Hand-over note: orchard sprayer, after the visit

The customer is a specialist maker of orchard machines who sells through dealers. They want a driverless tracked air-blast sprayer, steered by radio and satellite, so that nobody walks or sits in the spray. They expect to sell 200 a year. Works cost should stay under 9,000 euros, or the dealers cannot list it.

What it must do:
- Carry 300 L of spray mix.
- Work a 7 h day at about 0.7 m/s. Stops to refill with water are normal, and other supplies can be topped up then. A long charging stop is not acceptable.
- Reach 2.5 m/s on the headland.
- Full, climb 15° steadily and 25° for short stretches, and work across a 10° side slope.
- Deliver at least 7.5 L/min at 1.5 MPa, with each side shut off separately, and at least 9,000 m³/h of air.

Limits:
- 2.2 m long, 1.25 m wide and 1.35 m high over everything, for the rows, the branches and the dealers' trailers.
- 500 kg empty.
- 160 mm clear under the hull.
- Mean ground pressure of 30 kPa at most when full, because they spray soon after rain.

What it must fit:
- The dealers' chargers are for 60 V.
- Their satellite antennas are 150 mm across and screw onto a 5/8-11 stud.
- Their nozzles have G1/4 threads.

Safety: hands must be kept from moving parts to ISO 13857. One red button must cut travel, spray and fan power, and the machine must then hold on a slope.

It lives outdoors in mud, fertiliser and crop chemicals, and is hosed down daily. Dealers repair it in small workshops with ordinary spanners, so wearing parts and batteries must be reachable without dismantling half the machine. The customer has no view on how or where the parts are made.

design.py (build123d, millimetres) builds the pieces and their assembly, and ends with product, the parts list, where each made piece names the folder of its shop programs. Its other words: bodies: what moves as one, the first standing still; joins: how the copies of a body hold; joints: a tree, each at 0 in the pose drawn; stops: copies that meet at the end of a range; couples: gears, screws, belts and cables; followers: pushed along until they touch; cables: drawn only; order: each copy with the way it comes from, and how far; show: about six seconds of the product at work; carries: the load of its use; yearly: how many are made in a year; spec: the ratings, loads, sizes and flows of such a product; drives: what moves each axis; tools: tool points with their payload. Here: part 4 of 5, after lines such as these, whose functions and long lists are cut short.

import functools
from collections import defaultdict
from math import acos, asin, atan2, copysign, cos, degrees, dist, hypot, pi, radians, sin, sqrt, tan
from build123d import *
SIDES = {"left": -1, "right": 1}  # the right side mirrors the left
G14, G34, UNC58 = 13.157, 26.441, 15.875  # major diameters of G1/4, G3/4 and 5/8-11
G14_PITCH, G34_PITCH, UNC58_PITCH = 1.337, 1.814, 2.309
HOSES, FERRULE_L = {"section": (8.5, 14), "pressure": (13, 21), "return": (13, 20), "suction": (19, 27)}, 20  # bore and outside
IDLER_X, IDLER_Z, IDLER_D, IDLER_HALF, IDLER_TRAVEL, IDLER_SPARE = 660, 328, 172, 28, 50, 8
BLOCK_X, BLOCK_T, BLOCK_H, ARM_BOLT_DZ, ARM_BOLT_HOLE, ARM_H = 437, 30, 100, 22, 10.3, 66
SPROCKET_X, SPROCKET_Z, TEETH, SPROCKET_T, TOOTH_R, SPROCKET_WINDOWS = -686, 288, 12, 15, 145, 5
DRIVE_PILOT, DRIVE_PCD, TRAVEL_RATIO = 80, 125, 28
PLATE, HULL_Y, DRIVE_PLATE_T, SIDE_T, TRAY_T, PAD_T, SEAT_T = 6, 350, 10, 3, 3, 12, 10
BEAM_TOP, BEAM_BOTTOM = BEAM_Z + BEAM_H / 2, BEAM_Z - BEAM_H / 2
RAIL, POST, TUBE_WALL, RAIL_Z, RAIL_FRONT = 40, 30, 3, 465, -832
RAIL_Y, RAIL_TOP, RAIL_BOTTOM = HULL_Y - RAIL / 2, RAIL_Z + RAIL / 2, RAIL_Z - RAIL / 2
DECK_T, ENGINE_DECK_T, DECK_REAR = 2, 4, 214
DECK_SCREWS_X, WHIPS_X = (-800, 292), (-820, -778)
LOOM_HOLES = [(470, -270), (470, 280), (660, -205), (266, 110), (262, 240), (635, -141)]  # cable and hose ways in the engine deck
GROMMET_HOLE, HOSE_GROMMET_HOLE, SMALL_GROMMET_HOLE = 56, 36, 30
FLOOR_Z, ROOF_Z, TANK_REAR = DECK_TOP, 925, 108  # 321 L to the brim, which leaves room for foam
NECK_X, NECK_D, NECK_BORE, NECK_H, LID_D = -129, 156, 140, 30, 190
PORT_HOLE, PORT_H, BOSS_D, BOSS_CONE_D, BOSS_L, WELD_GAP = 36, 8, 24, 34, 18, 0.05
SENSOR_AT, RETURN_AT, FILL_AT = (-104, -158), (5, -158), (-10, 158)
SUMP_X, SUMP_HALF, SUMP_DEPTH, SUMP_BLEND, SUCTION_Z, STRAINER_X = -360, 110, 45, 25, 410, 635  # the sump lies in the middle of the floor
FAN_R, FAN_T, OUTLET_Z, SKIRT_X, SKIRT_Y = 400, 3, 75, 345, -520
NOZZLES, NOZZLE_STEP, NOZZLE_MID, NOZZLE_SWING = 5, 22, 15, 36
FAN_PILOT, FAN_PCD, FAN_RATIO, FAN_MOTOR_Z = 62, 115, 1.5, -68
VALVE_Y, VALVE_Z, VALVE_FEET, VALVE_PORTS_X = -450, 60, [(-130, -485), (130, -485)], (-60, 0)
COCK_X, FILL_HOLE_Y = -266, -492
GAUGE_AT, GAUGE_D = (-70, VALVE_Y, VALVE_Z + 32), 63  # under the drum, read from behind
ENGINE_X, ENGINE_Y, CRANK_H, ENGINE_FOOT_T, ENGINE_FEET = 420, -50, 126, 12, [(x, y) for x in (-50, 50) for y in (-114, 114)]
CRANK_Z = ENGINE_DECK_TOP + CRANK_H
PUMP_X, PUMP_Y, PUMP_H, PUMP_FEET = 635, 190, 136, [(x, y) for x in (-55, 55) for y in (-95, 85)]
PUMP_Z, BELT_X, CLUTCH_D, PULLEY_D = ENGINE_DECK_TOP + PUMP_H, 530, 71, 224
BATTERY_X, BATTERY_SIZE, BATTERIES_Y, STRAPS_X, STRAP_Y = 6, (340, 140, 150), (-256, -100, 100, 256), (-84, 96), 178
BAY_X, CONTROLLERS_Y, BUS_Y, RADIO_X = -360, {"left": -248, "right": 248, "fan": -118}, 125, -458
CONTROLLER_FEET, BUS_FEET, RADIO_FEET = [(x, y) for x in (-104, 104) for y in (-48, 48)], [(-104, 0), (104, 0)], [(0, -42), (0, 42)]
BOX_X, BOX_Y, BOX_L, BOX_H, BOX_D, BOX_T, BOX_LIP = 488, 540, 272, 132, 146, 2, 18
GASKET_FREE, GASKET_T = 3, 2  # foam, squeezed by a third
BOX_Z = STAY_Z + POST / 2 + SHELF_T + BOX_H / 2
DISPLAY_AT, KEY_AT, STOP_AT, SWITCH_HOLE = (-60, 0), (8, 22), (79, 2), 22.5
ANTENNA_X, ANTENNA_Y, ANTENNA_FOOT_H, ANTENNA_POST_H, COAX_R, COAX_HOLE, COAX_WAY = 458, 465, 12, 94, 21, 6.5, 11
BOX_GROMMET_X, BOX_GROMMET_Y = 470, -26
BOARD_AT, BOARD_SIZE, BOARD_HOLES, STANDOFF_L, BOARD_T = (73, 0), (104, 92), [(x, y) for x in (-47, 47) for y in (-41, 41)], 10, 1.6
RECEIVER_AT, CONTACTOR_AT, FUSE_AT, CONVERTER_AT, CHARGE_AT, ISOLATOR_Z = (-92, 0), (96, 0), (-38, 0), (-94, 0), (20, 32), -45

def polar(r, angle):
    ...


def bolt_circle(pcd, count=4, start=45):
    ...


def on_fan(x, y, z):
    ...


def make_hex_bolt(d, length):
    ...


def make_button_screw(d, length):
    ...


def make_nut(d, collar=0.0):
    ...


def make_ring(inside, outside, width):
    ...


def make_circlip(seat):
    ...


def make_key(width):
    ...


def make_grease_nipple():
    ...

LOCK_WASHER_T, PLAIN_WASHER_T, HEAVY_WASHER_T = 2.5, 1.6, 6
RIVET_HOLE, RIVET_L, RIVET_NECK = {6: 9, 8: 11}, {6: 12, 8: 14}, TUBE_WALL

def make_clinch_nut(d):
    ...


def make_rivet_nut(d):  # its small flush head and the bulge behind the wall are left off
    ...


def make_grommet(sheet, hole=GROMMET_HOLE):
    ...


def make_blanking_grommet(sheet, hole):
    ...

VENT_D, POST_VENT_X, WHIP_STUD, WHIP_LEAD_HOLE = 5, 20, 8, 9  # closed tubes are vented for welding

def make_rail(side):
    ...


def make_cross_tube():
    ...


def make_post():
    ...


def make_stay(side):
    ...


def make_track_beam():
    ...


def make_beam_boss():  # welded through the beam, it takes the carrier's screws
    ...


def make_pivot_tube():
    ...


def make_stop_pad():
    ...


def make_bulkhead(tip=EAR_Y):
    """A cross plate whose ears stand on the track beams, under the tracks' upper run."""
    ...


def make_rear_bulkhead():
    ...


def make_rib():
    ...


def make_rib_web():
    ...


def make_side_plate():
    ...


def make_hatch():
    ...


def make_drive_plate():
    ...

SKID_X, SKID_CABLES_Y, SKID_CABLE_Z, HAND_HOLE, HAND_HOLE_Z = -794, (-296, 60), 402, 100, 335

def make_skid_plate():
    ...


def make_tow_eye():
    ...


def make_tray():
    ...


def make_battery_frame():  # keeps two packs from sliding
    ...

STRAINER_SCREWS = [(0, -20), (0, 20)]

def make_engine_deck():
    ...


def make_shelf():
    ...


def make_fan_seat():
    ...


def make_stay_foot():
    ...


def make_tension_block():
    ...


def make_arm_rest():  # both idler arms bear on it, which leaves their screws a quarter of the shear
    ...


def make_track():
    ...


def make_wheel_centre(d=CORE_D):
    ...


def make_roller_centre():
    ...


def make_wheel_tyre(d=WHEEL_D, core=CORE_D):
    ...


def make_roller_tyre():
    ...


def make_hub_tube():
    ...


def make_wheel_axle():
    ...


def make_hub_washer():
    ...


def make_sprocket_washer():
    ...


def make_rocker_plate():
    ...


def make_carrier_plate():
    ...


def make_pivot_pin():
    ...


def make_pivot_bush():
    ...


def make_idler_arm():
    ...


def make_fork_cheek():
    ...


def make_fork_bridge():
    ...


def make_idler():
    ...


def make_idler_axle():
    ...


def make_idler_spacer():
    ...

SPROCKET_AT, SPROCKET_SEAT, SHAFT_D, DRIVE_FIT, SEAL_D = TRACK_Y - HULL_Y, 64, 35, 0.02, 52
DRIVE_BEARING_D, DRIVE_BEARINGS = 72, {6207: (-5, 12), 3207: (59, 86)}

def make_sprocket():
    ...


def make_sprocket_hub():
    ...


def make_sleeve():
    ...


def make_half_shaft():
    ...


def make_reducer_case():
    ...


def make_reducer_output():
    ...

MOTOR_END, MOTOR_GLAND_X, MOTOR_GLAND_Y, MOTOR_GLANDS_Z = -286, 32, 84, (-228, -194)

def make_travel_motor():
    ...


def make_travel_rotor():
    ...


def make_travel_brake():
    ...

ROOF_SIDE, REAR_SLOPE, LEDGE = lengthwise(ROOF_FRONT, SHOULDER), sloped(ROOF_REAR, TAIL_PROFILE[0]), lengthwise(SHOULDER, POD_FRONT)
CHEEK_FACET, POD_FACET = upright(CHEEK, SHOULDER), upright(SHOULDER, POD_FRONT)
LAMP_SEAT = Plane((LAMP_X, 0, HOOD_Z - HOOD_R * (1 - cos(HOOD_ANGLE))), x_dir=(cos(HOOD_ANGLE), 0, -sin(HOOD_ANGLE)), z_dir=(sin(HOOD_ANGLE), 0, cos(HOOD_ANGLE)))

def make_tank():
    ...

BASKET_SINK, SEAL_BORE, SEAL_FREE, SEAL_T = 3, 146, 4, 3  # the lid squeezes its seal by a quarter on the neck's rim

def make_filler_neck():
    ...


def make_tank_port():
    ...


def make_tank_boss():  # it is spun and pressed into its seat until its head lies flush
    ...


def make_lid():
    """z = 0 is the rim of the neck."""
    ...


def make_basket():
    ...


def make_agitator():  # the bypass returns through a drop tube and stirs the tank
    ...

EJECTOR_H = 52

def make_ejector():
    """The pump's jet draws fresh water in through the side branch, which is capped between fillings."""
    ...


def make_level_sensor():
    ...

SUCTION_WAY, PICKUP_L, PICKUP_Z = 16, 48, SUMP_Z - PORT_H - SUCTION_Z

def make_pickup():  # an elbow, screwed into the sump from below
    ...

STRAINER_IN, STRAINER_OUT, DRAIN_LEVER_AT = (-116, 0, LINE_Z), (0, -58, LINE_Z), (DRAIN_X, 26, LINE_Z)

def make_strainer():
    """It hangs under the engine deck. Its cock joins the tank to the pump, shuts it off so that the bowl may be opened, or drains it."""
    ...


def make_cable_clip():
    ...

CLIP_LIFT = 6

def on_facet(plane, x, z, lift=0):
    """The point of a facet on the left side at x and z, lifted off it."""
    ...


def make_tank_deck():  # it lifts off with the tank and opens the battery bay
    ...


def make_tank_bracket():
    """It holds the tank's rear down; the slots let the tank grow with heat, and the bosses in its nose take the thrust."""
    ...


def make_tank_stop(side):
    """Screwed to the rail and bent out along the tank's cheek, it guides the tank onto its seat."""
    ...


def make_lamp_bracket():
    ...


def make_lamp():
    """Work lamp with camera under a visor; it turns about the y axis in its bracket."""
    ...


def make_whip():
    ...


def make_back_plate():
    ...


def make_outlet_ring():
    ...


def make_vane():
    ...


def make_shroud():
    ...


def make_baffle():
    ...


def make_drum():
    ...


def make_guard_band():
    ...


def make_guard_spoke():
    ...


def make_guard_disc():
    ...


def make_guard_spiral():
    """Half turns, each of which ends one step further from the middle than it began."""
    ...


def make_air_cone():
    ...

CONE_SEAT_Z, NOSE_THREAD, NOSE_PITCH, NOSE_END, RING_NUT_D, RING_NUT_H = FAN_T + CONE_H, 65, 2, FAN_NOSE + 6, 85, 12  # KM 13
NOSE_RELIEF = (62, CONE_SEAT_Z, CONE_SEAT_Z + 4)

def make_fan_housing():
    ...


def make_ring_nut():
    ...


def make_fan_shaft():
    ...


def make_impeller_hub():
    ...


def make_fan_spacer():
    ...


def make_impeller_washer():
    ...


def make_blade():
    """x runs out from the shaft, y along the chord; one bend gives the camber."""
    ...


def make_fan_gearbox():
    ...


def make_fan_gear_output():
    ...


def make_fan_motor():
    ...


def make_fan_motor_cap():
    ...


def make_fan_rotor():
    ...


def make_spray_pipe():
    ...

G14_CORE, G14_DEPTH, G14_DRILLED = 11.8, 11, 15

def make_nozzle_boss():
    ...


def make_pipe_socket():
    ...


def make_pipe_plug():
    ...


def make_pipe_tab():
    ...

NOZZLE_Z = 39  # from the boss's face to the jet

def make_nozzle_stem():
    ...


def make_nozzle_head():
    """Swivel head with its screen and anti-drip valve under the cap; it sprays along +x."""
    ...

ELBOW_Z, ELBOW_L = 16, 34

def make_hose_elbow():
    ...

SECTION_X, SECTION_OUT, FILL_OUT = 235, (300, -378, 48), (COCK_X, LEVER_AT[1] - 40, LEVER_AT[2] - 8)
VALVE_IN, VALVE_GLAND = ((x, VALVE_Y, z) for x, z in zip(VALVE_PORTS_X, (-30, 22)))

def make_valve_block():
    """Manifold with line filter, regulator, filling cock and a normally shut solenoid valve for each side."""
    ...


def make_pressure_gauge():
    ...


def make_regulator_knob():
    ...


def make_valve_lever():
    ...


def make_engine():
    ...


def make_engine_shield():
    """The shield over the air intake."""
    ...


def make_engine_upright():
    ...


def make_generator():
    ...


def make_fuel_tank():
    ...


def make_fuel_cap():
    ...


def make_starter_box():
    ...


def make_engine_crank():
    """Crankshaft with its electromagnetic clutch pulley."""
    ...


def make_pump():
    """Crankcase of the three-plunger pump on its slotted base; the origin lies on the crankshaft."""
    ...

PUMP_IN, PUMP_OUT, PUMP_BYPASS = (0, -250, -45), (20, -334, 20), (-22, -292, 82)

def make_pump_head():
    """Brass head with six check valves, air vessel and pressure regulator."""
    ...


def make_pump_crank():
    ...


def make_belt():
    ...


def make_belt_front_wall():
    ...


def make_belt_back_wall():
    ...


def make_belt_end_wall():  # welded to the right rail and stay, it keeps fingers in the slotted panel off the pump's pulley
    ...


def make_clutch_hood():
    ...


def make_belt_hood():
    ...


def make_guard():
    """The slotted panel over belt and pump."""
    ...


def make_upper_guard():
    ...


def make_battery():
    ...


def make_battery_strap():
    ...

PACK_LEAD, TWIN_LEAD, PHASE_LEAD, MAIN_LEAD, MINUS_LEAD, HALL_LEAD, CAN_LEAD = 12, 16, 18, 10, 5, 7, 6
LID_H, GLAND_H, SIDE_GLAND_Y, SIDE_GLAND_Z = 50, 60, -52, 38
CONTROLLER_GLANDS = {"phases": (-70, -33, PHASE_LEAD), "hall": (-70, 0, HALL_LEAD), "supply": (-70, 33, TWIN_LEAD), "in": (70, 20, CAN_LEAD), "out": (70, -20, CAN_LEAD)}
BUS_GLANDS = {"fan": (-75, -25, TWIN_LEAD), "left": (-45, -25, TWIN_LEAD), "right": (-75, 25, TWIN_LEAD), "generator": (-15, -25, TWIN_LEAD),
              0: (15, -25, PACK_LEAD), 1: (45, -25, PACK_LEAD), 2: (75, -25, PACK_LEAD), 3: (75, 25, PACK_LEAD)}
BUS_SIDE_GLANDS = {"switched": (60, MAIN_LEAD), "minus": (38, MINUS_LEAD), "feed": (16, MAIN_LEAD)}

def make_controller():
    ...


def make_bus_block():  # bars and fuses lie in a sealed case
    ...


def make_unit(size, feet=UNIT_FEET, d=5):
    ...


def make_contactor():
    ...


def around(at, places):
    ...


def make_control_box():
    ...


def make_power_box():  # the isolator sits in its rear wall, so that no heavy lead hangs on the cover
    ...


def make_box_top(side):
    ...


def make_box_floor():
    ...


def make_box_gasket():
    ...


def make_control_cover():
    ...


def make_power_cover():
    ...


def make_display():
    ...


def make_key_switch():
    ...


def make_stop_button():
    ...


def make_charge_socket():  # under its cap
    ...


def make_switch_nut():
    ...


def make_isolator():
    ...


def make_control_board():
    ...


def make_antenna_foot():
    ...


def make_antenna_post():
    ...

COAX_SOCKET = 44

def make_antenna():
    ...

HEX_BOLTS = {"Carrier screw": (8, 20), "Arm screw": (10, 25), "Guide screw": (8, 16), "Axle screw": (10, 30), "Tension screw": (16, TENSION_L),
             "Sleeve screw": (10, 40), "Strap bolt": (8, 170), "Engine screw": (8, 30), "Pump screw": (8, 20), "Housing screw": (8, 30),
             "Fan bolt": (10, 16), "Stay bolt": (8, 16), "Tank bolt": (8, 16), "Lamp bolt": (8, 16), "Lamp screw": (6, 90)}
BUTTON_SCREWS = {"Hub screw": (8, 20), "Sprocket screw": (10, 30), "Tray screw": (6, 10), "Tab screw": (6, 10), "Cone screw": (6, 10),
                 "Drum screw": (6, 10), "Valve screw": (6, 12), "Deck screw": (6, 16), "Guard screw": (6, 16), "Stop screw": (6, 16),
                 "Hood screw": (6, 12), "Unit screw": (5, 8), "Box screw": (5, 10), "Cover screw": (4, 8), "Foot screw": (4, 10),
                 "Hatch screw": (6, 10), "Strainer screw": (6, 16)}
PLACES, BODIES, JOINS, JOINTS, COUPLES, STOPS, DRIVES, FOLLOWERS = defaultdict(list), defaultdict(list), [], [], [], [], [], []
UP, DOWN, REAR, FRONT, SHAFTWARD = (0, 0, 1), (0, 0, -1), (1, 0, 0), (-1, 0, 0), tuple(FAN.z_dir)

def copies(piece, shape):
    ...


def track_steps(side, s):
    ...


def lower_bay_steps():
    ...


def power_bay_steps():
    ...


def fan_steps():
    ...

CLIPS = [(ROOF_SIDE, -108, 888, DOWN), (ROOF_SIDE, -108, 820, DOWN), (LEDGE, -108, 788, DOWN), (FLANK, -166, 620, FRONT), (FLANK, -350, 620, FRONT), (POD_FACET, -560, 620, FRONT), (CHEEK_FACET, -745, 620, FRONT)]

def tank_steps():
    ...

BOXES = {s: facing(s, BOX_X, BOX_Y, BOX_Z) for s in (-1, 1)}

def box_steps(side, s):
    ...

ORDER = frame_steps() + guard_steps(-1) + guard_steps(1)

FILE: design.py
ORDER += [s for side in SIDES.items() for s in track_steps(*side)] + lower_bay_steps() + power_bay_steps() + tank_steps() + fan_steps()
ORDER += [s for side in SIDES.items() for s in box_steps(*side)]


# ======================================================================== cables and hoses
def cable(d, finish, *corners, radius=None):
    """A cable along corners, which are rounded by four diameters or as far as the straights allow."""
    points = [Vector(c) for c in corners]
    ways = [(b - a).normalized() for a, b in zip(points, points[1:])]
    cuts = [0] + [(radius or 4 * d) * tan(radians(a.get_angle(b)) / 2) for a, b in zip(ways, ways[1:])] + [0]
    fits = [min(1, (b - a).length / max(p + q, 0.001)) for a, b, p, q in zip(points, points[1:], cuts, cuts[1:])]
    through = [(points[0], ways[0])]
    for k in range(1, len(points) - 1):
        if ways[k] == ways[k - 1]:
            continue
        cut = cuts[k] * min(fits[k - 1], fits[k])
        half = radians(ways[k - 1].get_angle(ways[k])) / 2
        crown = points[k] + (ways[k] - ways[k - 1]).normalized() * cut * tan(half / 2)
        through += [(points[k] - ways[k - 1] * cut, ways[k - 1]), *[(crown, (ways[k - 1] + ways[k]).normalized())] * (half > 0.3), (points[k] + ways[k] * cut, ways[k])]
    through = [a for a, b in zip(through, through[1:] + [(points[-1], ways[-1])]) if (a[0] - b[0]).length > 1] + [(points[-1], ways[-1])]
    return {"d": d, "finish": finish, "through": [["frame", [round(v, 2) for v in p], [round(v, 4) for v in way]] for p, way in through]}


def in_box(s, x, y, z):
    return tuple((BOXES[s] * Pos(x, y, z)).position)


def out_of_box(s, slot, z=None, inside=-75):
    """From inside a box through its grommet and the deck's, down to the height z; slot is the place in the bundle."""
    a, b = polar(15, slot) if slot is not None else (0, 0)
    x, y, high = BOX_GROMMET_X + a, LOOM_HOLES[s > 0][1] - s * b, BOX_Z + BOX_GROMMET_Y + b
    return [(x, s * (BOX_Y + inside), high), (x, y, high)] + [(x, y, z)] * bool(z)


def from_board(plug, slot, z=None, inside=-75):
    x, y = around(BOARD_AT, [PLUGS[plug]])[0]
    return [in_box(-1, x, y, BOARD_TOP), in_box(-1, x, y, inside), *out_of_box(-1, slot, z, inside)]


def to_board(plug, z):
    x, y = around(BOARD_AT, [PLUGS[plug]])[0]
    return [in_box(-1, x, y, z), in_box(-1, x, y, BOARD_TOP)]


def lane(corners, y, x_end):
    """Onward to the channel between the batteries, and forward through it."""
    x, _, z = corners[-1]
    return [*corners, (x, y, z), (x_end, y, z)]


BOARD_TOP = STANDOFF_L - BOX_D + BOARD_T
PLUGS = {"supply": (-30, 39), "stop": (-10, 39), "key": (10, 39), "display": (30, 39), "satellite": (-45, 18), "drives": (-45, -14),
         "contactor": (-30, -39), "valves": (-10, -39), "engine": (10, -39), "lamp": (30, -39), "level": (45, -14)}  # on the control board
BLACK, RED, ORANGE, RED_HOSE, COAX = "black rubber", "red rubber", "orange rubber", "#e01c24 plastic", "#e4ccd4 plastic"
GLAND_Z, SOCKET_X, SOCKET_Z = BEAM_TOP + GLAND_H, BATTERY_X - BATTERY_SIZE[0] / 2 - 14, BEAM_TOP + 105
POWER_Z, HALL_Z, CAN_Z, THIN_Z, MAIN_Z = 388, 356, 346, 334, BEAM_TOP + SIDE_GLAND_Z  # the layers of the loom under the suction hose


def gland(unit, name, z):
    """From a gland of a controller or of the bus block up to the height z."""
    x, y, _ = (BUS_GLANDS if unit == "bus" else CONTROLLER_GLANDS)[name]
    return [(BAY_X + x, CONTROLLERS_Y.get(unit, BUS_Y) + y, high) for high in (GLAND_Z, z)]


def to_bus_side(name, corners, y):
    x = BAY_X + BUS_SIDE_GLANDS[name][0]
    return [*lane(corners, y, x), (x, BUS_Y + SIDE_GLAND_Y, MAIN_Z)]


def supply_cables():
    cables = [cable(PACK_LEAD, BLACK, (SOCKET_X, y, SOCKET_Z), (-236, y, SOCKET_Z), *gland("bus", k, SOCKET_Z)[::-1]) for k, y in enumerate(BATTERIES_Y)]
    cables += [cable(TWIN_LEAD, ORANGE, *gland("bus", unit, z), *gland(unit, "supply", z)[::-1]) for unit, z in (("left", 415), ("right", 415), ("fan", 380))]
    box = functools.partial(in_box, 1)
    stud_x, fuse_top = 46 - BOX_L / 2, 35 + BOX_T - BOX_D
    (cx, _), (fx, _), (vx, _) = CONTACTOR_AT, FUSE_AT, CONVERTER_AT
    return cables + [
        cable(MAIN_LEAD, RED, box(stud_x, -13, ISOLATOR_Z), box(-50, -13, ISOLATOR_Z), *to_bus_side("feed", out_of_box(1, 0, MAIN_Z, ISOLATOR_Z), -2)),
        cable(MAIN_LEAD, RED, box(stud_x, 13, ISOLATOR_Z), box(-50, 13, ISOLATOR_Z), box(0, 14, -32), box(cx, 14, -32), box(cx, 14, -66)),
        cable(MAIN_LEAD, RED, box(cx, -14, -66), box(cx, -14, -32), *to_bus_side("switched", out_of_box(1, 180, MAIN_Z, -32), 22)),
        cable(6, RED, box(stud_x - 4, 13, ISOLATOR_Z - 5), box(stud_x - 4, 13, -86), box(fx, 22, -86), box(fx, 22, fuse_top)),
        cable(8, BLACK, box(*CHARGE_AT, -30), box(*CHARGE_AT, -55), box(122, 44, -55), box(122, 44, -122), box(20, 44, -122), box(5, 20, -122), box(fx + 15, 20, -122)),  # its loop lets the cover off
        cable(6, BLACK, box(fx, 0, fuse_top), box(fx, 0, -90), box(vx + 10, 0, -90), box(vx + 10, 0, -112)),
        cable(MINUS_LEAD, BLACK, box(fx, -22, fuse_top), box(fx, -22, -88), *to_bus_side("minus", [*out_of_box(1, 315, 400, -88), (*LOOM_HOLES[1], 360), (*LOOM_HOLES[1], MAIN_Z)], 10)),
        cable(TWIN_LEAD, ORANGE, (LOOM_HOLES[3][0], 44, CRANK_Z), (*LOOM_HOLES[3], CRANK_Z), (*LOOM_HOLES[3], POWER_Z), (230, 20, POWER_Z), (-250, 20, POWER_Z), *gland("bus", "generator", POWER_Z)[::-1])]


def motor_cables():
    cables, z = [], SPROCKET_Z + MOTOR_GLAND_Y
    for (side, s), ends in zip(SIDES.items(), (MOTOR_GLANDS_Z[::-1], MOTOR_GLANDS_Z)):
        for (name, d, finish, high), end in zip((("phases", PHASE_LEAD, ORANGE, 382), ("hall", HALL_LEAD, BLACK, z)), ends):
            cables.append(cable(d, finish, *gland(side, name, high), (-600, s * (HULL_Y + end), z), (SPROCKET_X + MOTOR_GLAND_X, s * (HULL_Y + end), z)))
    for name, d, y, z, up, (dx, dy) in (("phases", PHASE_LEAD, -19, POWER_Z, 96, (13, 6)), ("hall", HALL_LEAD, -10, HALL_Z, 120, (5, -17))):
        x, rise = LOOM_HOLES[2][0] + dx, LOOM_HOLES[2][1] + dy
        cables.append(cable(d, BLACK, *gland("fan", name, z), (-255, y, z), (440, y, z), (x, rise, z), (x, rise, 680), on_fan(rise, up, FAN_MOTOR_Z), on_fan(-80, up, FAN_MOTOR_Z)))
    return cables


def signal_cables():
    left, right = (functools.partial(in_box, s) for s in (-1, 1))
    behind = GASKET_T + BOX_T
    radio = lambda y: [(RADIO_X + 2, y, CAN_Z), (RADIO_X + 2, y, BEAM_TOP + 25)]
    cables = [
        cable(7, BLACK, *from_board("supply", 270, 433), *out_of_box(1, 270, 433, -68)[::-1], right(CONVERTER_AT[0] - 10, -20, -68), right(CONVERTER_AT[0] - 10, -20, -112)),
        cable(5, BLACK, *from_board("contactor", None, 444, -88), *out_of_box(1, None, 444, -122)[::-1], right(38, -4, -122), right(CONTACTOR_AT[0] - 27, -2, -122)),
        cable(CAN_LEAD, BLACK, *lane(from_board("drives", 180, THIN_Z, -100), 0, -400), *radio(8)),
        cable(CAN_LEAD, BLACK, *radio(-10)[::-1], (-380, -40, CAN_Z), *gland("fan", "in", CAN_Z)[::-1]),
        cable(CAN_LEAD, BLACK, *gland("fan", "out", CAN_Z), *gland("left", "in", CAN_Z)[::-1]),
        cable(CAN_LEAD, BLACK, *gland("left", "out", CAN_Z), (-235, -240, CAN_Z), (-235, 190, CAN_Z), *gland("right", "out", CAN_Z)[::-1]),
        cable(7, BLACK, *from_board("valves", 0, 335, -62), on_fan(0, VALVE_Y, -80), on_fan(*VALVE_GLAND)),
        cable(7, BLACK, *from_board("engine", 135, None, -50)[:-1], (459.4, -226, 731), (ENGINE_X - 22, -226, 731)),
        # The cover's leads lie in loops, which let it off by 150
        cable(5, BLACK, left(*STOP_AT, behind - 44), left(*STOP_AT, -58), left(-12, 2, -58), left(-12, 36, -58), *to_board("stop", -58)),
        cable(5, BLACK, left(*KEY_AT, behind - 38), left(*KEY_AT, -50), left(-80, 12, -50), left(-80, 48, -50), *to_board("key", -50)),
        cable(4, BLACK, left(*DISPLAY_AT, behind - 22), left(*DISPLAY_AT, -34), left(-118, 0, -34), left(-118, 52, -34), *to_board("display", -34)),
        cable(4, BLACK, left(RECEIVER_AT[0] + 14, 20, -114), left(RECEIVER_AT[0] + 14, 20, -94), *to_board("satellite", -94))]
    # satellite antennas: the lead hangs in a loop beside the post
    foot = BOX_Z + BOX_H / 2 + ANTENNA_FOOT_H
    loop = [(COAX_SOCKET, ANTENNA_POST_H), (COAX_SOCKET, 76), (62, 48), (COAX_R, 16)]
    post = lambda s, z: [(ANTENNA_X - r, s * ANTENNA_Y, foot + high) for r, high in loop] + [(ANTENNA_X - COAX_R, s * ANTENNA_Y, z)]
    cables += [cable(5, COAX, *post(-1, BOX_Z + 20), left(RECEIVER_AT[0] - 14, 20, ANTENNA_Y - BOX_Y), left(RECEIVER_AT[0] - 14, 20, -114)),
               cable(5, COAX, *post(1, BOX_Z - 8), *out_of_box(1, 90, 455, -104), *out_of_box(-1, 90, 455, -84)[::-1], left(RECEIVER_AT[0], -20, -84), left(RECEIVER_AT[0], -20, -114))]
    # level sensor and lamp, through the motor bay
    x, z = CLIPS[0][1], SKID_CABLE_Z
    flank = [(CLIPS[0][1], SENSOR_AT[1] - 18.5, ROOF_Z + 22), on_facet(ROOF_SIDE, x, 906, CLIP_LIFT), (x, -387.2, 805.7), (x, -476, 786.9), (-134, -476, 620), (-501.6, -476, 620), (-656.3, -390, 620),
             on_facet(CHEEK_FACET, -775, 620, CLIP_LIFT), (-846, SKID_CABLES_Y[0] + 5, 520), (-846, SKID_CABLES_Y[0] + 5, z)]
    cables.append(cable(4, BLACK, *lane(from_board("level", 45, THIN_Z - 8, -112), -24, -470), (-560, -24, z), (-700, SKID_CABLES_Y[0] + 5, z), *flank[::-1]))
    lamp = lambda *p: tuple((PLACES["Lamp"][0] * Pos(*p)).position)
    hood = lambda *p: tuple(LAMP_SEAT.from_local_coords(p))
    y = SKID_CABLES_Y[1]
    cables.append(cable(5, BLACK, *lane(from_board("lamp", 315, THIN_Z - 16, -38), 24, -470), (-560, 24, z), (-700, y, z), (-853, y, z), (-1013, y, 738), hood(80, y, 8), lamp(60, 10, 6), lamp(34, 10, 6)))
    for k, x in enumerate(WHIPS_X):  # radio aerials
        low, end = z - 4 - 6 * k, (RADIO_X - 15, -12 + 24 * k)
        cables.append(cable(3, BLACK, (x, -RAIL_Y, RAIL_TOP - RIVET_L[WHIP_STUD]), (x, -RAIL_Y, low), (x, SKID_CABLES_Y[0] - 5, low), (-700, SKID_CABLES_Y[0] - 5, low), (-590, end[1], low), (*end, low), (*end, BEAM_TOP + 25)))
    return cables


def hoses():
    inlet, outlet, bypass = (Vector(PUMP_X, PUMP_Y, PUMP_Z) + Vector(p) for p in (PUMP_IN, PUMP_OUT, PUMP_BYPASS))
    strainer_in, strainer_out = (Vector(STRAINER_X, 0, RAIL_TOP) + Vector(p) for p in (STRAINER_IN, STRAINER_OUT))
    (x, y), fill, suction = LOOM_HOLES[2], LOOM_HOLES[4], LOOM_HOLES[5]
    d = {name: outside for name, (_, outside) in HOSES.items()}
    cables = [
        cable(d["suction"], BLACK, (SUMP_X + PICKUP_L, 0, SUCTION_Z), strainer_in),
        cable(d["suction"], BLACK, strainer_out, (*suction, SUCTION_Z), (*suction, inlet.Z), inlet),
        cable(d["pressure"], BLACK, outlet, (x - 11, y - 3, outlet.Z), (x - 11, y - 3, 330), on_fan(*VALVE_IN[:2], -115), on_fan(*VALVE_IN)),
        cable(d["return"], RED_HOSE, (*RETURN_AT, ROOF_Z + PORT_H + 30), (RETURN_AT[0], -156, 1050), (140, -140, 1112), (360, -120, 1045), (505, -104, 850), bypass, radius=260),
        cable(d["return"], RED_HOSE, (*FILL_AT, ROOF_Z + PORT_H + EJECTOR_H), (FILL_AT[0], 160, 1056), (128, 185, 1050), (350, 262, 765), (*fill, 610), (*fill, 335), (520, fill[1], 335), (520, COCK_X, 270),
              on_fan(COCK_X, FILL_HOLE_Y + 47, -85), on_fan(COCK_X, FILL_HOLE_Y - 54, 98), on_fan(*FILL_OUT))]
    for s, elbow in zip((-1, 1), PLACES["Hose elbow"]):
        tip, ahead = ((elbow * Pos(ELBOW_L + more, 0, ELBOW_Z)).position for more in (0, 66))
        cables.append(cable(d["section"], "#f0b040 plastic", tip, ahead, on_fan(s * 410, -370, 0), on_fan(s * 385, *SECTION_OUT[1:]), on_fan(s * SECTION_OUT[0], *SECTION_OUT[1:])))
    return cables


# ======================================================================== the product
STEEL, S355, DC01, C45, IRON, STAINLESS = "mild steel S235", "structural steel S355", "steel DC01", "steel C45", "cast iron", "stainless steel 304"
BLUE, ORANGE_PAINT, RED_PAINT, BLACK_PAINT = "#0a84e8 paint", "#f88a1c paint", "#a8182c paint", "#0c0e16 paint"
WHITE, BLACK_PLASTIC, ZINC = "#f0f0f2 plastic", "black plastic", "zinc steel"
GEARMOTOR = "planetary gearbox 28:1 with brushless motor 60 V 3 kW, 3000 to 6000 rpm, Hall sensors and spring-applied brake with hand release"
FAN_DRIVE = "bevel gearbox 1.5:1 with brushless motor 60 V 3 kW and Hall sensors"
GENSET = "four-stroke petrol motor 270 cc 6.3 kW with shielded silencer, starter-generator 60 V 3 kW and clutch pulley"
PUMP = "three-plunger pump 30 L/min at 1140 rpm, 3 MPa, with regulator, pulley and crimped hose tails 19 and 13"
NOZZLE = "swivel nozzle G1/4 with friction lock, screen and anti-drip valve, 0.85 L/min at 1.5 MPa"
VALVES = "valve block 4 MPa with filter, reducing valve, filling cock, two normally shut solenoid valves 12 V 6 W and crimped hose tails 13 and 8.5"
STRAINER = "suction strainer with three-way shut-off and drain cock and crimped hose tails 19"
LID = "vented tank lid 190 with seal"


FLOWS = [{"of": "water", "bar": 0, "in": [NECK_X, 0, ROOF_Z], "out": [SUMP_X + PICKUP_L - 3, 0, SUCTION_Z], "bore": 15},
         *({"of": "water", "bar": 30, "in": list((elbow * Pos(ELBOW_L - 3, 0, ELBOW_Z)).position), "out": list((head * Pos(28, 0, NOZZLE_Z)).position), "bore": 3}
           for elbow, head in zip(PLACES["Hose elbow"], PLACES["Nozzle head"][::NOZZLES]))]


def made(folder, material, finish, **more):
    return {"folder": folder, "material": material, "finish": finish, **more}


def bought(name, finish, grams, **more):
    return {"bought": name, "finish": finish, "grams": grams, **more}


def male(d, pitch, length, start=0):
    return {"male": True, "d": d, "pitch": pitch, "from": [0, 0, -start], "to": [0, 0, -length]}


def female(d, pitch, mouth, way, depth):
    return {"male": False, "d": d, "pitch": pitch, "from": list(mouth), "to": list(Vector(mouth) + Vector(way) * depth)}


if __name__ == "__main__":
    assembly = Compound(children=[
        *copies("Left rail", make_rail(-1)),  # Left rail
        *copies("Right rail", make_rail(1)),  # Right rail
        *copies("Cross tube", make_cross_tube()),  # Cross tube
        *copies("Post", make_post()),  # Post
        *copies("Stay foot", make_stay_foot()),  # Stay foot
        *copies("Track beam", make_track_beam()),  # Track beam
        *copies("Beam boss", make_beam_boss()),  # Beam boss
        *copies("Left stay", make_stay(-1)),  # Left stay
        *copies("Right stay", make_stay(1)),  # Right stay
        *copies("Pivot tube", make_pivot_tube()),  # Pivot tube
        *copies("Stop pad", make_stop_pad()),  # Stop pad
        *copies("Bulkhead", make_bulkhead()),  # Bulkhead
        *copies("Rear bulkhead", make_rear_bulkhead()),  # Rear bulkhead
        *copies("Rib", make_rib()),  # Rib
        *copies("Rib web", make_rib_web()),  # Rib web
        *copies("Side plate", make_side_plate()),  # Side plate
        *copies("Drive plate", make_drive_plate()),  # Drive plate
        *copies("Skid plate", make_skid_plate()),  # Skid plate
        *copies("Tray", make_tray()),  # Tray
        *copies("Battery frame", make_battery_frame()),  # Battery frame
        *copies("Engine deck", make_engine_deck()),  # Engine deck
        *copies("Shelf", make_shelf()),  # Shelf
        *copies("Fan seat", make_fan_seat()),  # Fan seat
        *copies("Tension block", make_tension_block()),  # Tension block
        *copies("Tank deck", make_tank_deck()),  # Tank deck
        *copies("Rocker plate", make_rocker_plate()),  # Rocker plate
        *copies("Carrier plate", make_carrier_plate()),  # Carrier plate
        *copies("Hub tube", make_hub_tube()),  # Hub tube
        *copies("Wheel axle", make_wheel_axle()),  # Wheel axle
        *copies("Wheel centre", make_wheel_centre()),  # Wheel centre
        *copies("Roller centre", make_roller_centre()),  # Roller centre
        *copies("Wheel tyre", make_wheel_tyre()),  # Wheel tyre
        *copies("Roller tyre", make_roller_tyre()),  # Roller tyre
        *copies("Hub washer", make_hub_washer()),  # Hub washer
        *copies("Pivot pin", make_pivot_pin()),  # Pivot pin
        *copies("Pivot bush", make_pivot_bush()),  # Pivot bush
        *copies("Idler arm", make_idler_arm()),  # Idler arm
        *copies("Fork cheek", make_fork_cheek()),  # Fork cheek
        *copies("Fork bridge", make_fork_bridge()),  # Fork bridge
        *copies("Idler", make_idler()),  # Idler
        *copies("Idler axle", make_idler_axle()),  # Idler axle
        *copies("Idler spacer", make_idler_spacer()),  # Idler spacer
        *copies("Sprocket", make_sprocket()),  # Sprocket
        *copies("Sprocket hub", make_sprocket_hub()),  # Sprocket hub
        *copies("Sprocket washer", make_sprocket_washer()),  # Sprocket washer
        *copies("Sleeve", make_sleeve()),  # Sleeve
        *copies("Half shaft", make_half_shaft()),  # Half shaft
        *copies("Tank", make_tank()),  # Tank
        *copies("Tank bracket", make_tank_bracket()),  # Tank bracket
        *copies("Left tank stop", make_tank_stop(-1)),  # Left tank stop
        *copies("Right tank stop", make_tank_stop(1)),  # Right tank stop
        *copies("Lamp bracket", make_lamp_bracket()),  # Lamp bracket
        *copies("Back plate", make_back_plate()),  # Back plate
        *copies("Outlet ring", make_outlet_ring()),  # Outlet ring
        *copies("Vane", make_vane()),  # Vane
        *copies("Shroud", make_shroud()),  # Shroud
        *copies("Baffle", make_baffle()),  # Baffle
        *copies("Drum", make_drum()),  # Drum
        *copies("Air cone", make_air_cone()),  # Air cone
        *copies("Fan housing", make_fan_housing()),  # Fan housing
        *copies("Fan shaft", make_fan_shaft()),  # Fan shaft
        *copies("Fan spacer", make_fan_spacer()),  # Fan spacer
        *copies("Impeller washer", make_impeller_washer()),  # Impeller washer
        *copies("Impeller hub", make_impeller_hub()),  # Impeller hub
        *copies("Blade", make_blade()),  # Blade
        *copies("Guard band", make_guard_band()),  # Guard band
        *copies("Guard spoke", make_guard_spoke()),  # Guard spoke
        *copies("Guard disc", make_guard_disc()),  # Guard disc
        *copies("Guard spiral", make_guard_spiral()),  # Guard spiral
        *copies("Spray pipe", make_spray_pipe()),  # Spray pipe
        *copies("Nozzle boss", make_nozzle_boss()),  # Nozzle boss
        *copies("Pipe socket", make_pipe_socket()),  # Pipe socket
        *copies("Pipe plug", make_pipe_plug()),  # Pipe plug
        *copies("Pipe tab", make_pipe_tab()),  # Pipe tab
        *copies("Guard", make_guard()),  # Guard
        *copies("Upper guard", make_upper_guard()),  # Upper guard
        *copies("Belt front wall", make_belt_front_wall()),  # Belt front wall
        *copies("Belt back wall", make_belt_back_wall()),  # Belt back wall
        *copies("Clutch hood", make_clutch_hood()),  # Clutch hood
        *copies("Belt hood", make_belt_hood()),  # Belt hood
        *copies("Battery strap", make_battery_strap()),  # Battery strap
        *copies("Control box", make_control_box()),  # Control box
        *copies("Power box", make_power_box()),  # Power box
        *copies("Left box top", make_box_top(-1)),  # Left box top
        *copies("Right box top", make_box_top(1)),  # Right box top
        *copies("Box floor", make_box_floor()),  # Box floor
        *copies("Control cover", make_control_cover()),  # Control cover
        *copies("Power cover", make_power_cover()),  # Power cover
        *copies("Box gasket", make_box_gasket()),  # Box gasket
        *copies("Antenna foot", make_antenna_foot()),  # Antenna foot
        *copies("Antenna post", make_antenna_post()),  # Antenna post
        *copies("Control board", make_control_board()),  # Control board
        *copies("Arm rest", make_arm_rest()),  # Arm rest
        *copies("Tow eye", make_tow_eye()),  # Tow eye
        *copies("Hatch", make_hatch()),  # Hatch
        *copies("Belt end wall", make_belt_end_wall()),  # Belt end wall
        *copies("Track", make_track()),  # Track
        *copies("Reducer case", make_reducer_case()),  # Reducer case
        *copies("Reducer output", make_reducer_output()),  # Reducer output
        *copies("Travel motor", make_travel_motor()),  # Travel motor
        *copies("Travel rotor", make_travel_rotor()),  # Travel rotor
        *copies("Travel brake", make_travel_brake()),  # Travel brake
        *copies("Bearing 6204 outer", make_ring(28.6, 47, 14)),  # Bearing 6204 outer
        *copies("Bearing 6204 inner", make_ring(20, 28.5, 14)),  # Bearing 6204 inner
        *copies("Bearing 6205 outer", make_ring(33.6, 52, 15)),  # Bearing 6205 outer
        *copies("Bearing 6205 inner", make_ring(25, 33.5, 15)),  # Bearing 6205 inner
        *copies("Bearing 6207 outer", make_ring(47, 72, 17)),  # Bearing 6207 outer
        *copies("Bearing 6207 inner", make_ring(35, 46.9, 17)),  # Bearing 6207 inner
        *copies("Bearing 3207 outer", make_ring(47, 72, 27)),  # Bearing 3207 outer
        *copies("Bearing 3207 inner", make_ring(35, 46.9, 27)),  # Bearing 3207 inner
        *copies("Ring nut", make_ring_nut()),  # Ring nut
        *copies("Circlip 47", make_circlip(47)),  # Circlip 47
        *copies("Circlip 52", make_circlip(52)),  # Circlip 52
        *copies("Circlip 72", make_circlip(72)),  # Circlip 72
        *copies("Shaft seal", make_ring(SEAL_D, DRIVE_BEARING_D, 8)),  # Shaft seal

        *copies("Key 10", make_key(10)),  # Key 10
        *copies("Key 8", make_key(8)),  # Key 8
        *copies("Grease nipple", make_grease_nipple()),  # Grease nipple
        *copies("Battery", make_battery()),  # Battery
        *copies("Motor controller", make_controller()),  # Motor controller
        *copies("Bus block", make_bus_block()),  # Bus block
        *copies("Radio receiver", make_unit((70, 60, 25), RADIO_FEET, 6)),  # Radio receiver
        *copies("Engine", make_engine()),  # Engine
        *copies("Generator", make_generator()),  # Generator
        *copies("Fuel tank", make_fuel_tank()),  # Fuel tank
        *copies("Fuel cap", make_fuel_cap()),  # Fuel cap
        *copies("Starter box", make_starter_box()),  # Starter box
        *copies("Engine crank", make_engine_crank()),  # Engine crank
        *copies("Engine shield", make_engine_shield()),  # Engine shield
        *copies("Engine upright", make_engine_upright()),  # Engine upright
        *copies("Pump", make_pump()),  # Pump
        *copies("Pump head", make_pump_head()),  # Pump head
        *copies("Pump crank", make_pump_crank()),  # Pump crank
        *copies("Belt", make_belt()),  # Belt
        *copies("Deck grommet", make_grommet(ENGINE_DECK_T)),  # Deck grommet
        *copies("Box grommet", make_grommet(BOX_T)),  # Box grommet
        *copies("Coax grommet", make_grommet(BOX_T, COAX_WAY)),  # Coax grommet
        *copies("Lead grommet", make_grommet(TUBE_WALL, WHIP_LEAD_HOLE)),  # Lead grommet
        *copies("Small grommet", make_grommet(FAN_T, SMALL_GROMMET_HOLE)),  # Small grommet
        *copies("Hose grommet", make_grommet(FAN_T, HOSE_GROMMET_HOLE)),  # Hose grommet
        *copies("Blanking grommet", make_blanking_grommet(SIDE_T, HAND_HOLE)),  # Blanking grommet
        *copies("M8 lock washer", make_ring(8.7, 13.5, LOCK_WASHER_T)),  # M8 lock washer
        *copies("M10 lock washer", make_ring(10.7, 16.6, LOCK_WASHER_T)),  # M10 lock washer
        *copies("M4 clinch nut", make_clinch_nut(4)),  # M4 clinch nut
        *copies("M5 clinch nut", make_clinch_nut(5)),  # M5 clinch nut
        *copies("M6 clinch nut", make_clinch_nut(6)),  # M6 clinch nut
        *copies("M6 rivet nut", make_rivet_nut(6)),  # M6 rivet nut
        *copies("M8 rivet nut", make_rivet_nut(8)),  # M8 rivet nut
        *copies("Fan gearbox", make_fan_gearbox()),  # Fan gearbox
        *copies("Fan gear output", make_fan_gear_output()),  # Fan gear output
        *copies("Fan motor", make_fan_motor()),  # Fan motor
        *copies("Fan motor cap", make_fan_motor_cap()),  # Fan motor cap
        *copies("Fan rotor", make_fan_rotor()),  # Fan rotor
        *copies("Nozzle stem", make_nozzle_stem()),  # Nozzle stem
        *copies("Nozzle head", make_nozzle_head()),  # Nozzle head
        *copies("Hose elbow", make_hose_elbow()),  # Hose elbow
        *copies("Valve block", make_valve_block()),  # Valve block
        *copies("Regulator knob", make_regulator_knob()),  # Regulator knob
        *copies("Valve lever", make_valve_lever()),  # Valve lever
        *copies("Pressure gauge", make_pressure_gauge()),  # Pressure gauge
        *copies("Filler neck", make_filler_neck()),  # Filler neck
        *copies("Tank port", make_tank_port()),  # Tank port
        *copies("Tank boss", make_tank_boss()),  # Tank boss
        *copies("Cable clip", make_cable_clip()),  # Cable clip
        *copies("Level sensor", make_level_sensor()),  # Level sensor
        *copies("Agitator", make_agitator()),  # Agitator
        *copies("Ejector", make_ejector()),  # Ejector
        *copies("Strainer", make_strainer()),  # Strainer
        *copies("Drain lever", make_valve_lever()),  # Drain lever
        *copies("Pickup", make_pickup()),  # Pickup
        *copies("Basket", make_basket()),  # Basket
        *copies("Lid", make_lid()),  # Lid
        *copies("Lid seal", make_ring(SEAL_BORE, NECK_D - 0.4, SEAL_FREE)),  # Lid seal
        *copies("Lamp", make_lamp()),  # Lamp
        *copies("Whip", make_whip()),  # Whip
        *copies("Antenna", make_antenna()),  # Antenna
        *copies("Satellite receiver", make_unit((70, 62, 30))),  # Satellite receiver
        *copies("Contactor", make_contactor()),  # Contactor
        *copies("Fuse", make_unit((30, 62, 35))),  # Fuse
        *copies("Converter", make_unit((70, 62, 32))),  # Converter
        *copies("Isolator", make_isolator()),  # Isolator
        *copies("Display", make_display()),  # Display
        *copies("Key switch", make_key_switch()),  # Key switch
        *copies("Stop button", make_stop_button()),  # Stop button
        *copies("Charge socket", make_charge_socket()),  # Charge socket
        *copies("Switch nut", make_switch_nut()),  # Switch nut
        *copies("Standoff", make_ring(3, 4.2, STANDOFF_L)),  # Standoff
        *copies("Board screw", make_button_screw(3, 6)),  # Board screw
        *copies("M8 washer", make_ring(8.4, 16, PLAIN_WASHER_T)),  # M8 washer
        *copies("M12 washer", make_ring(13, 30, HEAVY_WASHER_T)),  # M12 washer
        *copies("M12 lock nut", make_nut(12, 3.6)),  # M12 lock nut
        *copies("M6 lock nut", make_nut(6, 1.8)),  # M6 lock nut
        *copies("M16 lock nut", make_nut(16, 4.8)),  # M16 lock nut
        *copies("M16 nut", make_nut(16)),  # M16 nut
        *copies("M8 lock nut", make_nut(8, 2.4)),  # M8 lock nut
        *copies("Carrier screw", make_hex_bolt(*HEX_BOLTS["Carrier screw"])),  # Carrier screw
        *copies("Arm screw", make_hex_bolt(*HEX_BOLTS["Arm screw"])),  # Arm screw
        *copies("Guide screw", make_hex_bolt(*HEX_BOLTS["Guide screw"])),  # Guide screw
        *copies("Axle screw", make_hex_bolt(*HEX_BOLTS["Axle screw"])),  # Axle screw
        *copies("Tension screw", make_hex_bolt(*HEX_BOLTS["Tension screw"])),  # Tension screw
        *copies("Sleeve screw", make_hex_bolt(*HEX_BOLTS["Sleeve screw"])),  # Sleeve screw
        *copies("Strap bolt", make_hex_bolt(*HEX_BOLTS["Strap bolt"])),  # Strap bolt
        *copies("Engine screw", make_hex_bolt(*HEX_BOLTS["Engine screw"])),  # Engine screw
        *copies("Pump screw", make_hex_bolt(*HEX_BOLTS["Pump screw"])),  # Pump screw
        *copies("Housing screw", make_hex_bolt(*HEX_BOLTS["Housing screw"])),  # Housing screw
        *copies("Fan bolt", make_hex_bolt(*HEX_BOLTS["Fan bolt"])),  # Fan bolt
        *copies("Stay bolt", make_hex_bolt(*HEX_BOLTS["Stay bolt"])),  # Stay bolt
        *copies("Tank bolt", make_hex_bolt(*HEX_BOLTS["Tank bolt"])),  # Tank bolt
        *copies("Lamp bolt", make_hex_bolt(*HEX_BOLTS["Lamp bolt"])),  # Lamp bolt
        *copies("Lamp screw", make_hex_bolt(*HEX_BOLTS["Lamp screw"])),  # Lamp screw
        *copies("Hub screw", make_button_screw(*BUTTON_SCREWS["Hub screw"])),  # Hub screw
        *copies("Sprocket screw", make_button_screw(*BUTTON_SCREWS["Sprocket screw"])),  # Sprocket screw
        *copies("Tray screw", make_button_screw(*BUTTON_SCREWS["Tray screw"])),  # Tray screw
        *copies("Tab screw", make_button_screw(*BUTTON_SCREWS["Tab screw"])),  # Tab screw
        *copies("Cone screw", make_button_screw(*BUTTON_SCREWS["Cone screw"])),  # Cone screw
        *copies("Drum screw", make_button_screw(*BUTTON_SCREWS["Drum screw"])),  # Drum screw
        *copies("Valve screw", make_button_screw(*BUTTON_SCREWS["Valve screw"])),  # Valve screw
        *copies("Deck screw", make_button_screw(*BUTTON_SCREWS["Deck screw"])),  # Deck screw
        *copies("Guard screw", make_button_screw(*BUTTON_SCREWS["Guard screw"])),  # Guard screw
        *copies("Stop screw", make_button_screw(*BUTTON_SCREWS["Stop screw"])),  # Stop screw
        *copies("Hood screw", make_button_screw(*BUTTON_SCREWS["Hood screw"])),  # Hood screw
        *copies("Unit screw", make_button_screw(*BUTTON_SCREWS["Unit screw"])),  # Unit screw
        *copies("Box screw", make_button_screw(*BUTTON_SCREWS["Box screw"])),  # Box screw
        *copies("Cover screw", make_button_screw(*BUTTON_SCREWS["Cover screw"])),  # Cover screw
        *copies("Foot screw", make_button_screw(*BUTTON_SCREWS["Foot screw"])),  # Foot screw
        *copies("Hatch screw", make_button_screw(*BUTTON_SCREWS["Hatch screw"])),  # Hatch screw
        *copies("Strainer screw", make_button_screw(*BUTTON_SCREWS["Strainer screw"])),  # Strainer screw
    ])

product = {
    "name": "Tracked orchard air-blast sprayer, 300 L",
    "yearly": 200,
    "pieces": {
        "Left rail": made("left_rail", STEEL, BLUE),
        "Right rail": made("right_rail", STEEL, BLUE),
        "Cross tube": made("cross_tube", STEEL, BLUE),
        "Post": made("post", STEEL, BLUE),
        "Stay foot": made("stay_foot", STEEL, BLUE),
        "Track beam": made("track_beam", STEEL, BLUE),
        "Beam boss": made("beam_boss", STEEL, BLUE),
        "Left stay": made("left_stay", STEEL, BLUE),
        "Right stay": made("right_stay", STEEL, BLUE),
        "Pivot tube": made("pivot_tube", S355, BLUE),
        "Stop pad": made("stop_pad", STEEL, BLUE),
        "Bulkhead": made("bulkhead", STEEL, BLUE),
        "Rear bulkhead": made("rear_bulkhead", STEEL, BLUE),
        "Rib": made("rib", STEEL, BLUE),
        "Rib web": made("rib_web", STEEL, BLUE),
        "Side plate": made("side_plate", STEEL, BLUE),
        "Drive plate": made("drive_plate", STEEL, BLUE),
        "Skid plate": made("skid_plate", STEEL, BLUE),
        "Tray": made("tray", STEEL, BLUE),
        "Battery frame": made("battery_frame", STEEL, BLUE),
        "Engine deck": made("engine_deck", STEEL, BLUE),
        "Shelf": made("shelf", STEEL, BLUE),
        "Fan seat": made("fan_seat", STEEL, BLUE),
        "Tension block": made("tension_block", STEEL, BLUE, threads=[female(16, 2, (-BLOCK_T / 2, 0, IDLER_Z - BEAM_TOP), REAR, BLOCK_T)]),
        "Tank deck": made("tank_deck", STEEL, BLACK_PAINT),
        "Rocker plate": made("rocker_plate", STEEL, ORANGE_PAINT),
        "Carrier plate": made("carrier_plate", STEEL, BLUE),
        "Hub tube": made("hub_tube", S355, ORANGE_PAINT),
        "Wheel axle": made("wheel_axle", C45, ZINC),
        "Wheel centre": made("wheel_centre", IRON, BLACK_PAINT),
        "Roller centre": made("roller_centre", IRON, BLACK_PAINT),
        "Wheel tyre": made("wheel_tyre", "rubber NR", "#4d86c2 rubber"),
        "Roller tyre": made("roller_tyre", "rubber NR", "#2f7cc4 rubber"),
        "Hub washer": made("hub_washer", STEEL, ZINC),
        "Pivot pin": made("pivot_pin", C45, "blackened steel"),
        "Pivot bush": made("pivot_bush", "phosphor bronze", "bronze"),
        "Idler arm": made("idler_arm", STEEL, BLUE),
        "Fork cheek": made("fork_cheek", STEEL, BLUE),
        "Fork bridge": made("fork_bridge", STEEL, BLUE),
        "Idler": made("idler", IRON, ZINC),
        "Idler axle": made("idler_axle", C45, ZINC),
        "Idler spacer": made("idler_spacer", S355, ZINC),
        "Sprocket": made("sprocket", "wear steel 450 HB", RED_PAINT),
        "Sprocket hub": made("sprocket_hub", S355, RED_PAINT),
        "Sprocket washer": made("sprocket_washer", STEEL, RED_PAINT),
        "Sleeve": made("sleeve", IRON, BLUE),
        "Half shaft": made("half_shaft", "alloy steel 42CrMo4", ZINC),
        "Tank": made("tank", "HDPE", WHITE),
        "Tank bracket": made("tank_bracket", STAINLESS, "stainless steel"),
        "Left tank stop": made("left_tank_stop", STAINLESS, "stainless steel"),
        "Right tank stop": made("right_tank_stop", STAINLESS, "stainless steel"),
        "Lamp bracket": made("lamp_bracket", STAINLESS, "stainless steel"),
        "Back plate": made("back_plate", STEEL, BLUE),
        "Outlet ring": made("outlet_ring", STEEL, BLUE),
        "Vane": made("vane", STEEL, BLUE),
        "Shroud": made("shroud", STEEL, BLUE),
        "Baffle": made("baffle", STEEL, BLUE),
        "Drum": made("drum", STEEL, BLUE),
        "Air cone": made("air_cone", DC01, ORANGE_PAINT),
        "Fan housing": made("fan_housing", IRON, BLUE, threads=[{"male": True, "d": NOSE_THREAD, "pitch": NOSE_PITCH, "from": [0, 0, NOSE_RELIEF[2]], "to": [0, 0, NOSE_END]}]),
        "Fan shaft": made("fan_shaft", C45, ZINC),
        "Fan spacer": made("fan_spacer", S355, ZINC),
        "Impeller washer": made("impeller_washer", STEEL, ZINC),
        "Impeller hub": made("impeller_hub", "aluminium A356", "aluminium"),
        "Blade": made("blade", "aluminium 5052-H32", "aluminium"),
        "Guard band": made("guard_band", STEEL, ZINC),
        "Guard spoke": made("guard_spoke", STEEL, ZINC),
        "Guard disc": made("guard_disc", STEEL, ZINC),
        "Guard spiral": made("guard_spiral", STEEL, ZINC),
        "Spray pipe": made("spray_pipe", STAINLESS, "stainless steel"),
        "Nozzle boss": made("nozzle_boss", STAINLESS, "stainless steel"),
        "Pipe socket": made("pipe_socket", STAINLESS, "stainless steel"),
        "Pipe plug": made("pipe_plug", STAINLESS, "stainless steel"),
        "Pipe tab": made("pipe_tab", STAINLESS, "stainless steel"),
        "Guard": made("guard", DC01, ORANGE_PAINT),
        "Upper guard": made("upper_guard", DC01, ORANGE_PAINT),
        "Belt front wall": made("belt_front_wall", DC01, BLACK_PAINT),
        "Belt back wall": made("belt_back_wall", DC01, BLACK_PAINT),
        "Clutch hood": made("clutch_hood", DC01, BLACK_PAINT),
        "Belt hood": made("belt_hood", DC01, BLACK_PAINT),
        "Battery strap": made("battery_strap", STEEL, ZINC),
        "Control box": made("control_box", DC01, BLUE),
        "Power box": made("power_box", DC01, BLUE),
        "Left box top": made("left_box_top", DC01, BLUE),
        "Right box top": made("right_box_top", DC01, BLUE),
        "Box floor": made("box_floor", DC01, BLUE),
        "Control cover": made("control_cover", DC01, BLUE),
        "Power cover": made("power_cover", DC01, BLUE),
        "Box gasket": made("box_gasket", "foam", BLACK),
        "Antenna foot": made("antenna_foot", "acetal (POM)", BLACK_PLASTIC),
        "Antenna post": made("antenna_post", "aluminium 6061-T6", "aluminium"),
        "Control board": made("control_board", "FR4", "green plastic"),
        "Arm rest": made("arm_rest", STEEL, BLUE),
        "Tow eye": made("tow_eye", STEEL, BLUE),
        "Hatch": made("hatch", DC01, BLACK_PAINT),
        "Belt end wall": made("belt_end_wall", DC01, BLUE),
        "Track": bought("rubber track 180 x 72 x 50 with steel links and cords, horns 102 across", "#38383a rubber", 32000, material="rubber NR"),
        "Reducer case": bought(GEARMOTOR, BLACK_PAINT, 7600, threads=[female(10, 1.5, (x, y, -DRIVE_PLATE_T), DOWN, 18) for x, y in bolt_circle(DRIVE_PCD)]),
        "Reducer output": bought(GEARMOTOR, "steel", 3400),
        "Travel motor": bought(GEARMOTOR, "aluminium", 6800),
        "Travel rotor": bought(GEARMOTOR, "steel", 3600),
        "Travel brake": bought(GEARMOTOR, BLACK_PAINT, 1900),
        "Bearing 6204 outer": bought("sealed ball bearing 6204-2RS C3, 20 x 47 x 14", "steel", 74),
        "Bearing 6204 inner": bought("sealed ball bearing 6204-2RS C3, 20 x 47 x 14", "steel", 32),
        "Bearing 6205 outer": bought("sealed ball bearing 6205-2RS C3, 25 x 52 x 15", "steel", 88),
        "Bearing 6205 inner": bought("sealed ball bearing 6205-2RS C3, 25 x 52 x 15", "steel", 40),
        "Bearing 6207 outer": bought("sealed ball bearing 6207-2RS C3, 35 x 72 x 17", "steel", 200),
        "Bearing 6207 inner": bought("sealed ball bearing 6207-2RS C3, 35 x 72 x 17", "steel", 90),
        "Bearing 3207 outer": bought("sealed double-row ball bearing 3207-2RS C3, 35 x 72 x 27", "steel", 300),
        "Bearing 3207 inner": bought("sealed double-row ball bearing 3207-2RS C3, 35 x 72 x 27", "steel", 140),
        "Ring nut": bought("self-locking ring nut KM 13, M65 x 2", ZINC, 210, material=STEEL, threads=[female(NOSE_THREAD, NOSE_PITCH, (0, 0, 0), UP, RING_NUT_H)]),
        "Circlip 47": bought("circlip DIN 472 47", "blackened steel", 6, material="spring steel", flexible=True),
        "Circlip 52": bought("circlip DIN 472 52", "blackened steel", 8, material="spring steel", flexible=True),
        "Circlip 72": bought("circlip DIN 472 72", "blackened steel", 18, material="spring steel", flexible=True),
        "Shaft seal": bought("double-lip shaft seal 52 x 72 x 8", BLACK, 28, material="rubber NBR"),
        "Key 10": bought("parallel key DIN 6885 A 10 x 8 x 63", "steel", 38),
        "Key 8": bought("parallel key DIN 6885 A 8 x 7 x 45", "steel", 19),
        "Grease nipple": bought("grease nipple DIN 71412 M6", "brass", 4, material="brass", threads=[male(6, 1, 5.5)]),
        "Battery": bought("lithium battery pack 60 V 25 Ah with BMS, fuse and thermistor", BLACK_PLASTIC, 11000),
        "Motor controller": bought("brushless motor controller 60 V 120 A, IP67, with cable glands, CAN, precharge, brake output and safe torque off", BLACK_PAINT, 1600),
        "Bus block": bought("busbar box 80 V 250 A, IP67, with cable glands, one fuse 160 A and four of 63 A", BLACK_PLASTIC, 1100),
        "Radio receiver": bought("2.4 GHz radio receiver 12 V, IP67, with CAN and fail-safe", BLACK_PLASTIC, 130),
        "Engine": bought(GENSET, "#1c1e26 paint", 21400),
        "Generator": bought(GENSET, "#14161e paint", 6000),
        "Fuel tank": bought(GENSET, "#e02848 paint", 1200),
        "Fuel cap": bought(GENSET, "grey plastic", 80),
        "Starter box": bought(GENSET, "#70747c plastic", 500),
        "Engine crank": bought(GENSET, "steel", 1800),
        "Engine shield": bought(GENSET, "chrome", 120),
        "Engine upright": bought(GENSET, "#44464c paint", 200),
        "Pump": bought(PUMP, "dark grey paint", 4500),
        "Pump head": bought(PUMP, "brass", 3200, material="brass"),
        "Pump crank": bought(PUMP, BLACK_PAINT, 2600),
        "Belt": bought("cogged V-belt AX37, 13 x 8 x 970", BLACK, 110, material="rubber CR"),
        "Deck grommet": bought("grommet for a 56 hole in 4 mm plate", BLACK, 8, material="rubber EPDM"),
        "Box grommet": bought("membrane grommet for a 56 hole in 2 mm sheet", BLACK, 7, material="rubber EPDM"),
        "Coax grommet": bought("grommet for an 11 hole in 2 mm sheet", BLACK, 1, material="rubber EPDM"),
        "Lead grommet": bought("grommet for a 9 hole in 3 mm plate", BLACK, 1, material="rubber EPDM"),
        "Small grommet": bought("grommet for a 30 hole in 3 mm plate", BLACK, 4, material="rubber EPDM"),
        "Hose grommet": bought("grommet for a 36 hole in 3 mm plate", BLACK, 5, material="rubber EPDM"),
        "Blanking grommet": bought("blanking grommet for a 100 hole in 3 mm plate", BLACK, 30, material="rubber EPDM"),
        "M8 lock washer": bought("wedge lock washer DIN 25201 M8", ZINC, 2),
        "M10 lock washer": bought("wedge lock washer DIN 25201 M10", ZINC, 2),
        "M4 clinch nut": {"bought": "CLINCH M4"},
        "M5 clinch nut": {"bought": "CLINCH M5"},
        "M6 clinch nut": {"bought": "CLINCH M6"},
        "M6 rivet nut": bought("knurled rivet nut M6 with small head", ZINC, 3, material=STEEL, threads=[female(6, 1, (0, 0, -RIVET_NECK), DOWN, RIVET_L[6] - RIVET_NECK)]),
        "M8 rivet nut": bought("knurled rivet nut M8 with small head", ZINC, 5, material=STEEL, threads=[female(8, 1.25, (0, 0, -RIVET_NECK), DOWN, RIVET_L[8] - RIVET_NECK)]),
        "Fan gearbox": bought(FAN_DRIVE, "#0c3f80 paint", 3600, threads=[female(8, 1.25, (x, y, 0), DOWN, 16) for x, y in bolt_circle(FAN_PCD)]),
        "Fan gear output": bought(FAN_DRIVE, "steel", 1300),
        "Fan motor": bought(FAN_DRIVE, "aluminium", 5000),
        "Fan motor cap": bought(FAN_DRIVE, BLACK_PLASTIC, 200),
        "Fan rotor": bought(FAN_DRIVE, "steel", 2600),
        "Nozzle stem": bought(NOZZLE, "brass", 55, material="brass", threads=[male(G14, G14_PITCH, 9)]),
        "Nozzle head": bought(NOZZLE, "stainless steel", 75, material="brass"),
        "Hose elbow": bought("elbow G1/4 with crimped hose tail 8.5", "brass", 45, material="brass", threads=[male(G14, G14_PITCH, 9)]),
        "Valve block": bought(VALVES, "#7a6a55 plastic", 3400, material="brass", threads=[female(G14, G14_PITCH, GAUGE_AT, DOWN, G14_DEPTH)]),
        "Regulator knob": bought(VALVES, "#14a890 plastic", 50, material="PP"),
        "Valve lever": bought(VALVES, "#d83028 plastic", 25, material="PP"),
        "Pressure gauge": bought("glycerine-filled pressure gauge 63, 0 to 6 MPa, G1/4 at the back", "stainless steel", 210, material=STAINLESS, threads=[male(G14, G14_PITCH, 9)]),
        "Filler neck": bought("weld-in filler neck, thread 156 x 6", WHITE, 190, material="HDPE", threads=[{"male": True, "d": NECK_D, "pitch": 6, "from": [0, 0, 4], "to": [0, 0, NECK_H]}]),
        "Tank port": bought("spin-weld tank port G3/4", WHITE, 14, material="HDPE", threads=[female(G34, G34_PITCH, (0, 0, PORT_H), DOWN, 18)]),
        "Tank boss": bought("spin-weld boss with conical head and blind M8 insert", WHITE, 16, material="HDPE", threads=[female(8, 1.25, (0, 0, 0), DOWN, 15)]),
        "Cable clip": bought("weld-on open cable clip", BLACK_PLASTIC, 4, material="HDPE"),
        "Level sensor": bought("capacitive level sensor 12 V, G3/4, 400 long", WHITE, 160, material="PP", threads=[male(G34, G34_PITCH, 14)]),
        "Agitator": bought("jet agitator G3/4 with drop tube and crimped hose tail 13", "#e01c24 plastic", 110, material="PP", threads=[male(G34, G34_PITCH, 14)]),
        "Ejector": bought("filling ejector G3/4 with capped suction branch and crimped hose tail 13", "brass", 300, material="brass", threads=[male(G34, G34_PITCH, 14)]),
        "Strainer": bought(STRAINER, BLACK_PLASTIC, 620, material="PP", threads=[female(6, 1, (x, y, 0), DOWN, 14) for x, y in STRAINER_SCREWS]),
        "Drain lever": bought(STRAINER, "#d83028 plastic", 25, material="PP"),
        "Pickup": bought("elbow G3/4 with crimped hose tail 19", BLACK_PLASTIC, 60, material="PP", threads=[male(G34, G34_PITCH, 14)]),
        "Basket": bought("filling basket 145 x 190", WHITE, 150, material="PP"),
        "Lid": bought(LID, "#e81420 plastic", 230, material="PP", threads=[female(NECK_D, 6, (0, 0, -26), UP, 26)]),
        "Lid seal": bought(LID, BLACK, 16, material="rubber EPDM"),
        "Lamp": bought("LED work lamp 12 V 12 W with camera and its own 5.8 GHz video sender", "#3a3436 paint", 380),
        "Whip": bought("whip aerial 2.4 GHz, M8 stud", BLACK_PLASTIC, 25, threads=[male(WHIP_STUD, 1.25, RIVET_L[WHIP_STUD])]),
        "Antenna": bought("satellite antenna 150, 5/8-11", "#f4f1e4 plastic", 380, material="ASA", threads=[female(UNC58, UNC58_PITCH, (0, 0, 0), UP, 18)]),
        "Satellite receiver": bought("two-antenna RTK receiver with inertial unit and modem, 12 V 4 W", BLACK_PAINT, 220),
        "Contactor": bought("sealed contactor 80 V 200 A, coil 12 V", BLACK_PLASTIC, 420),
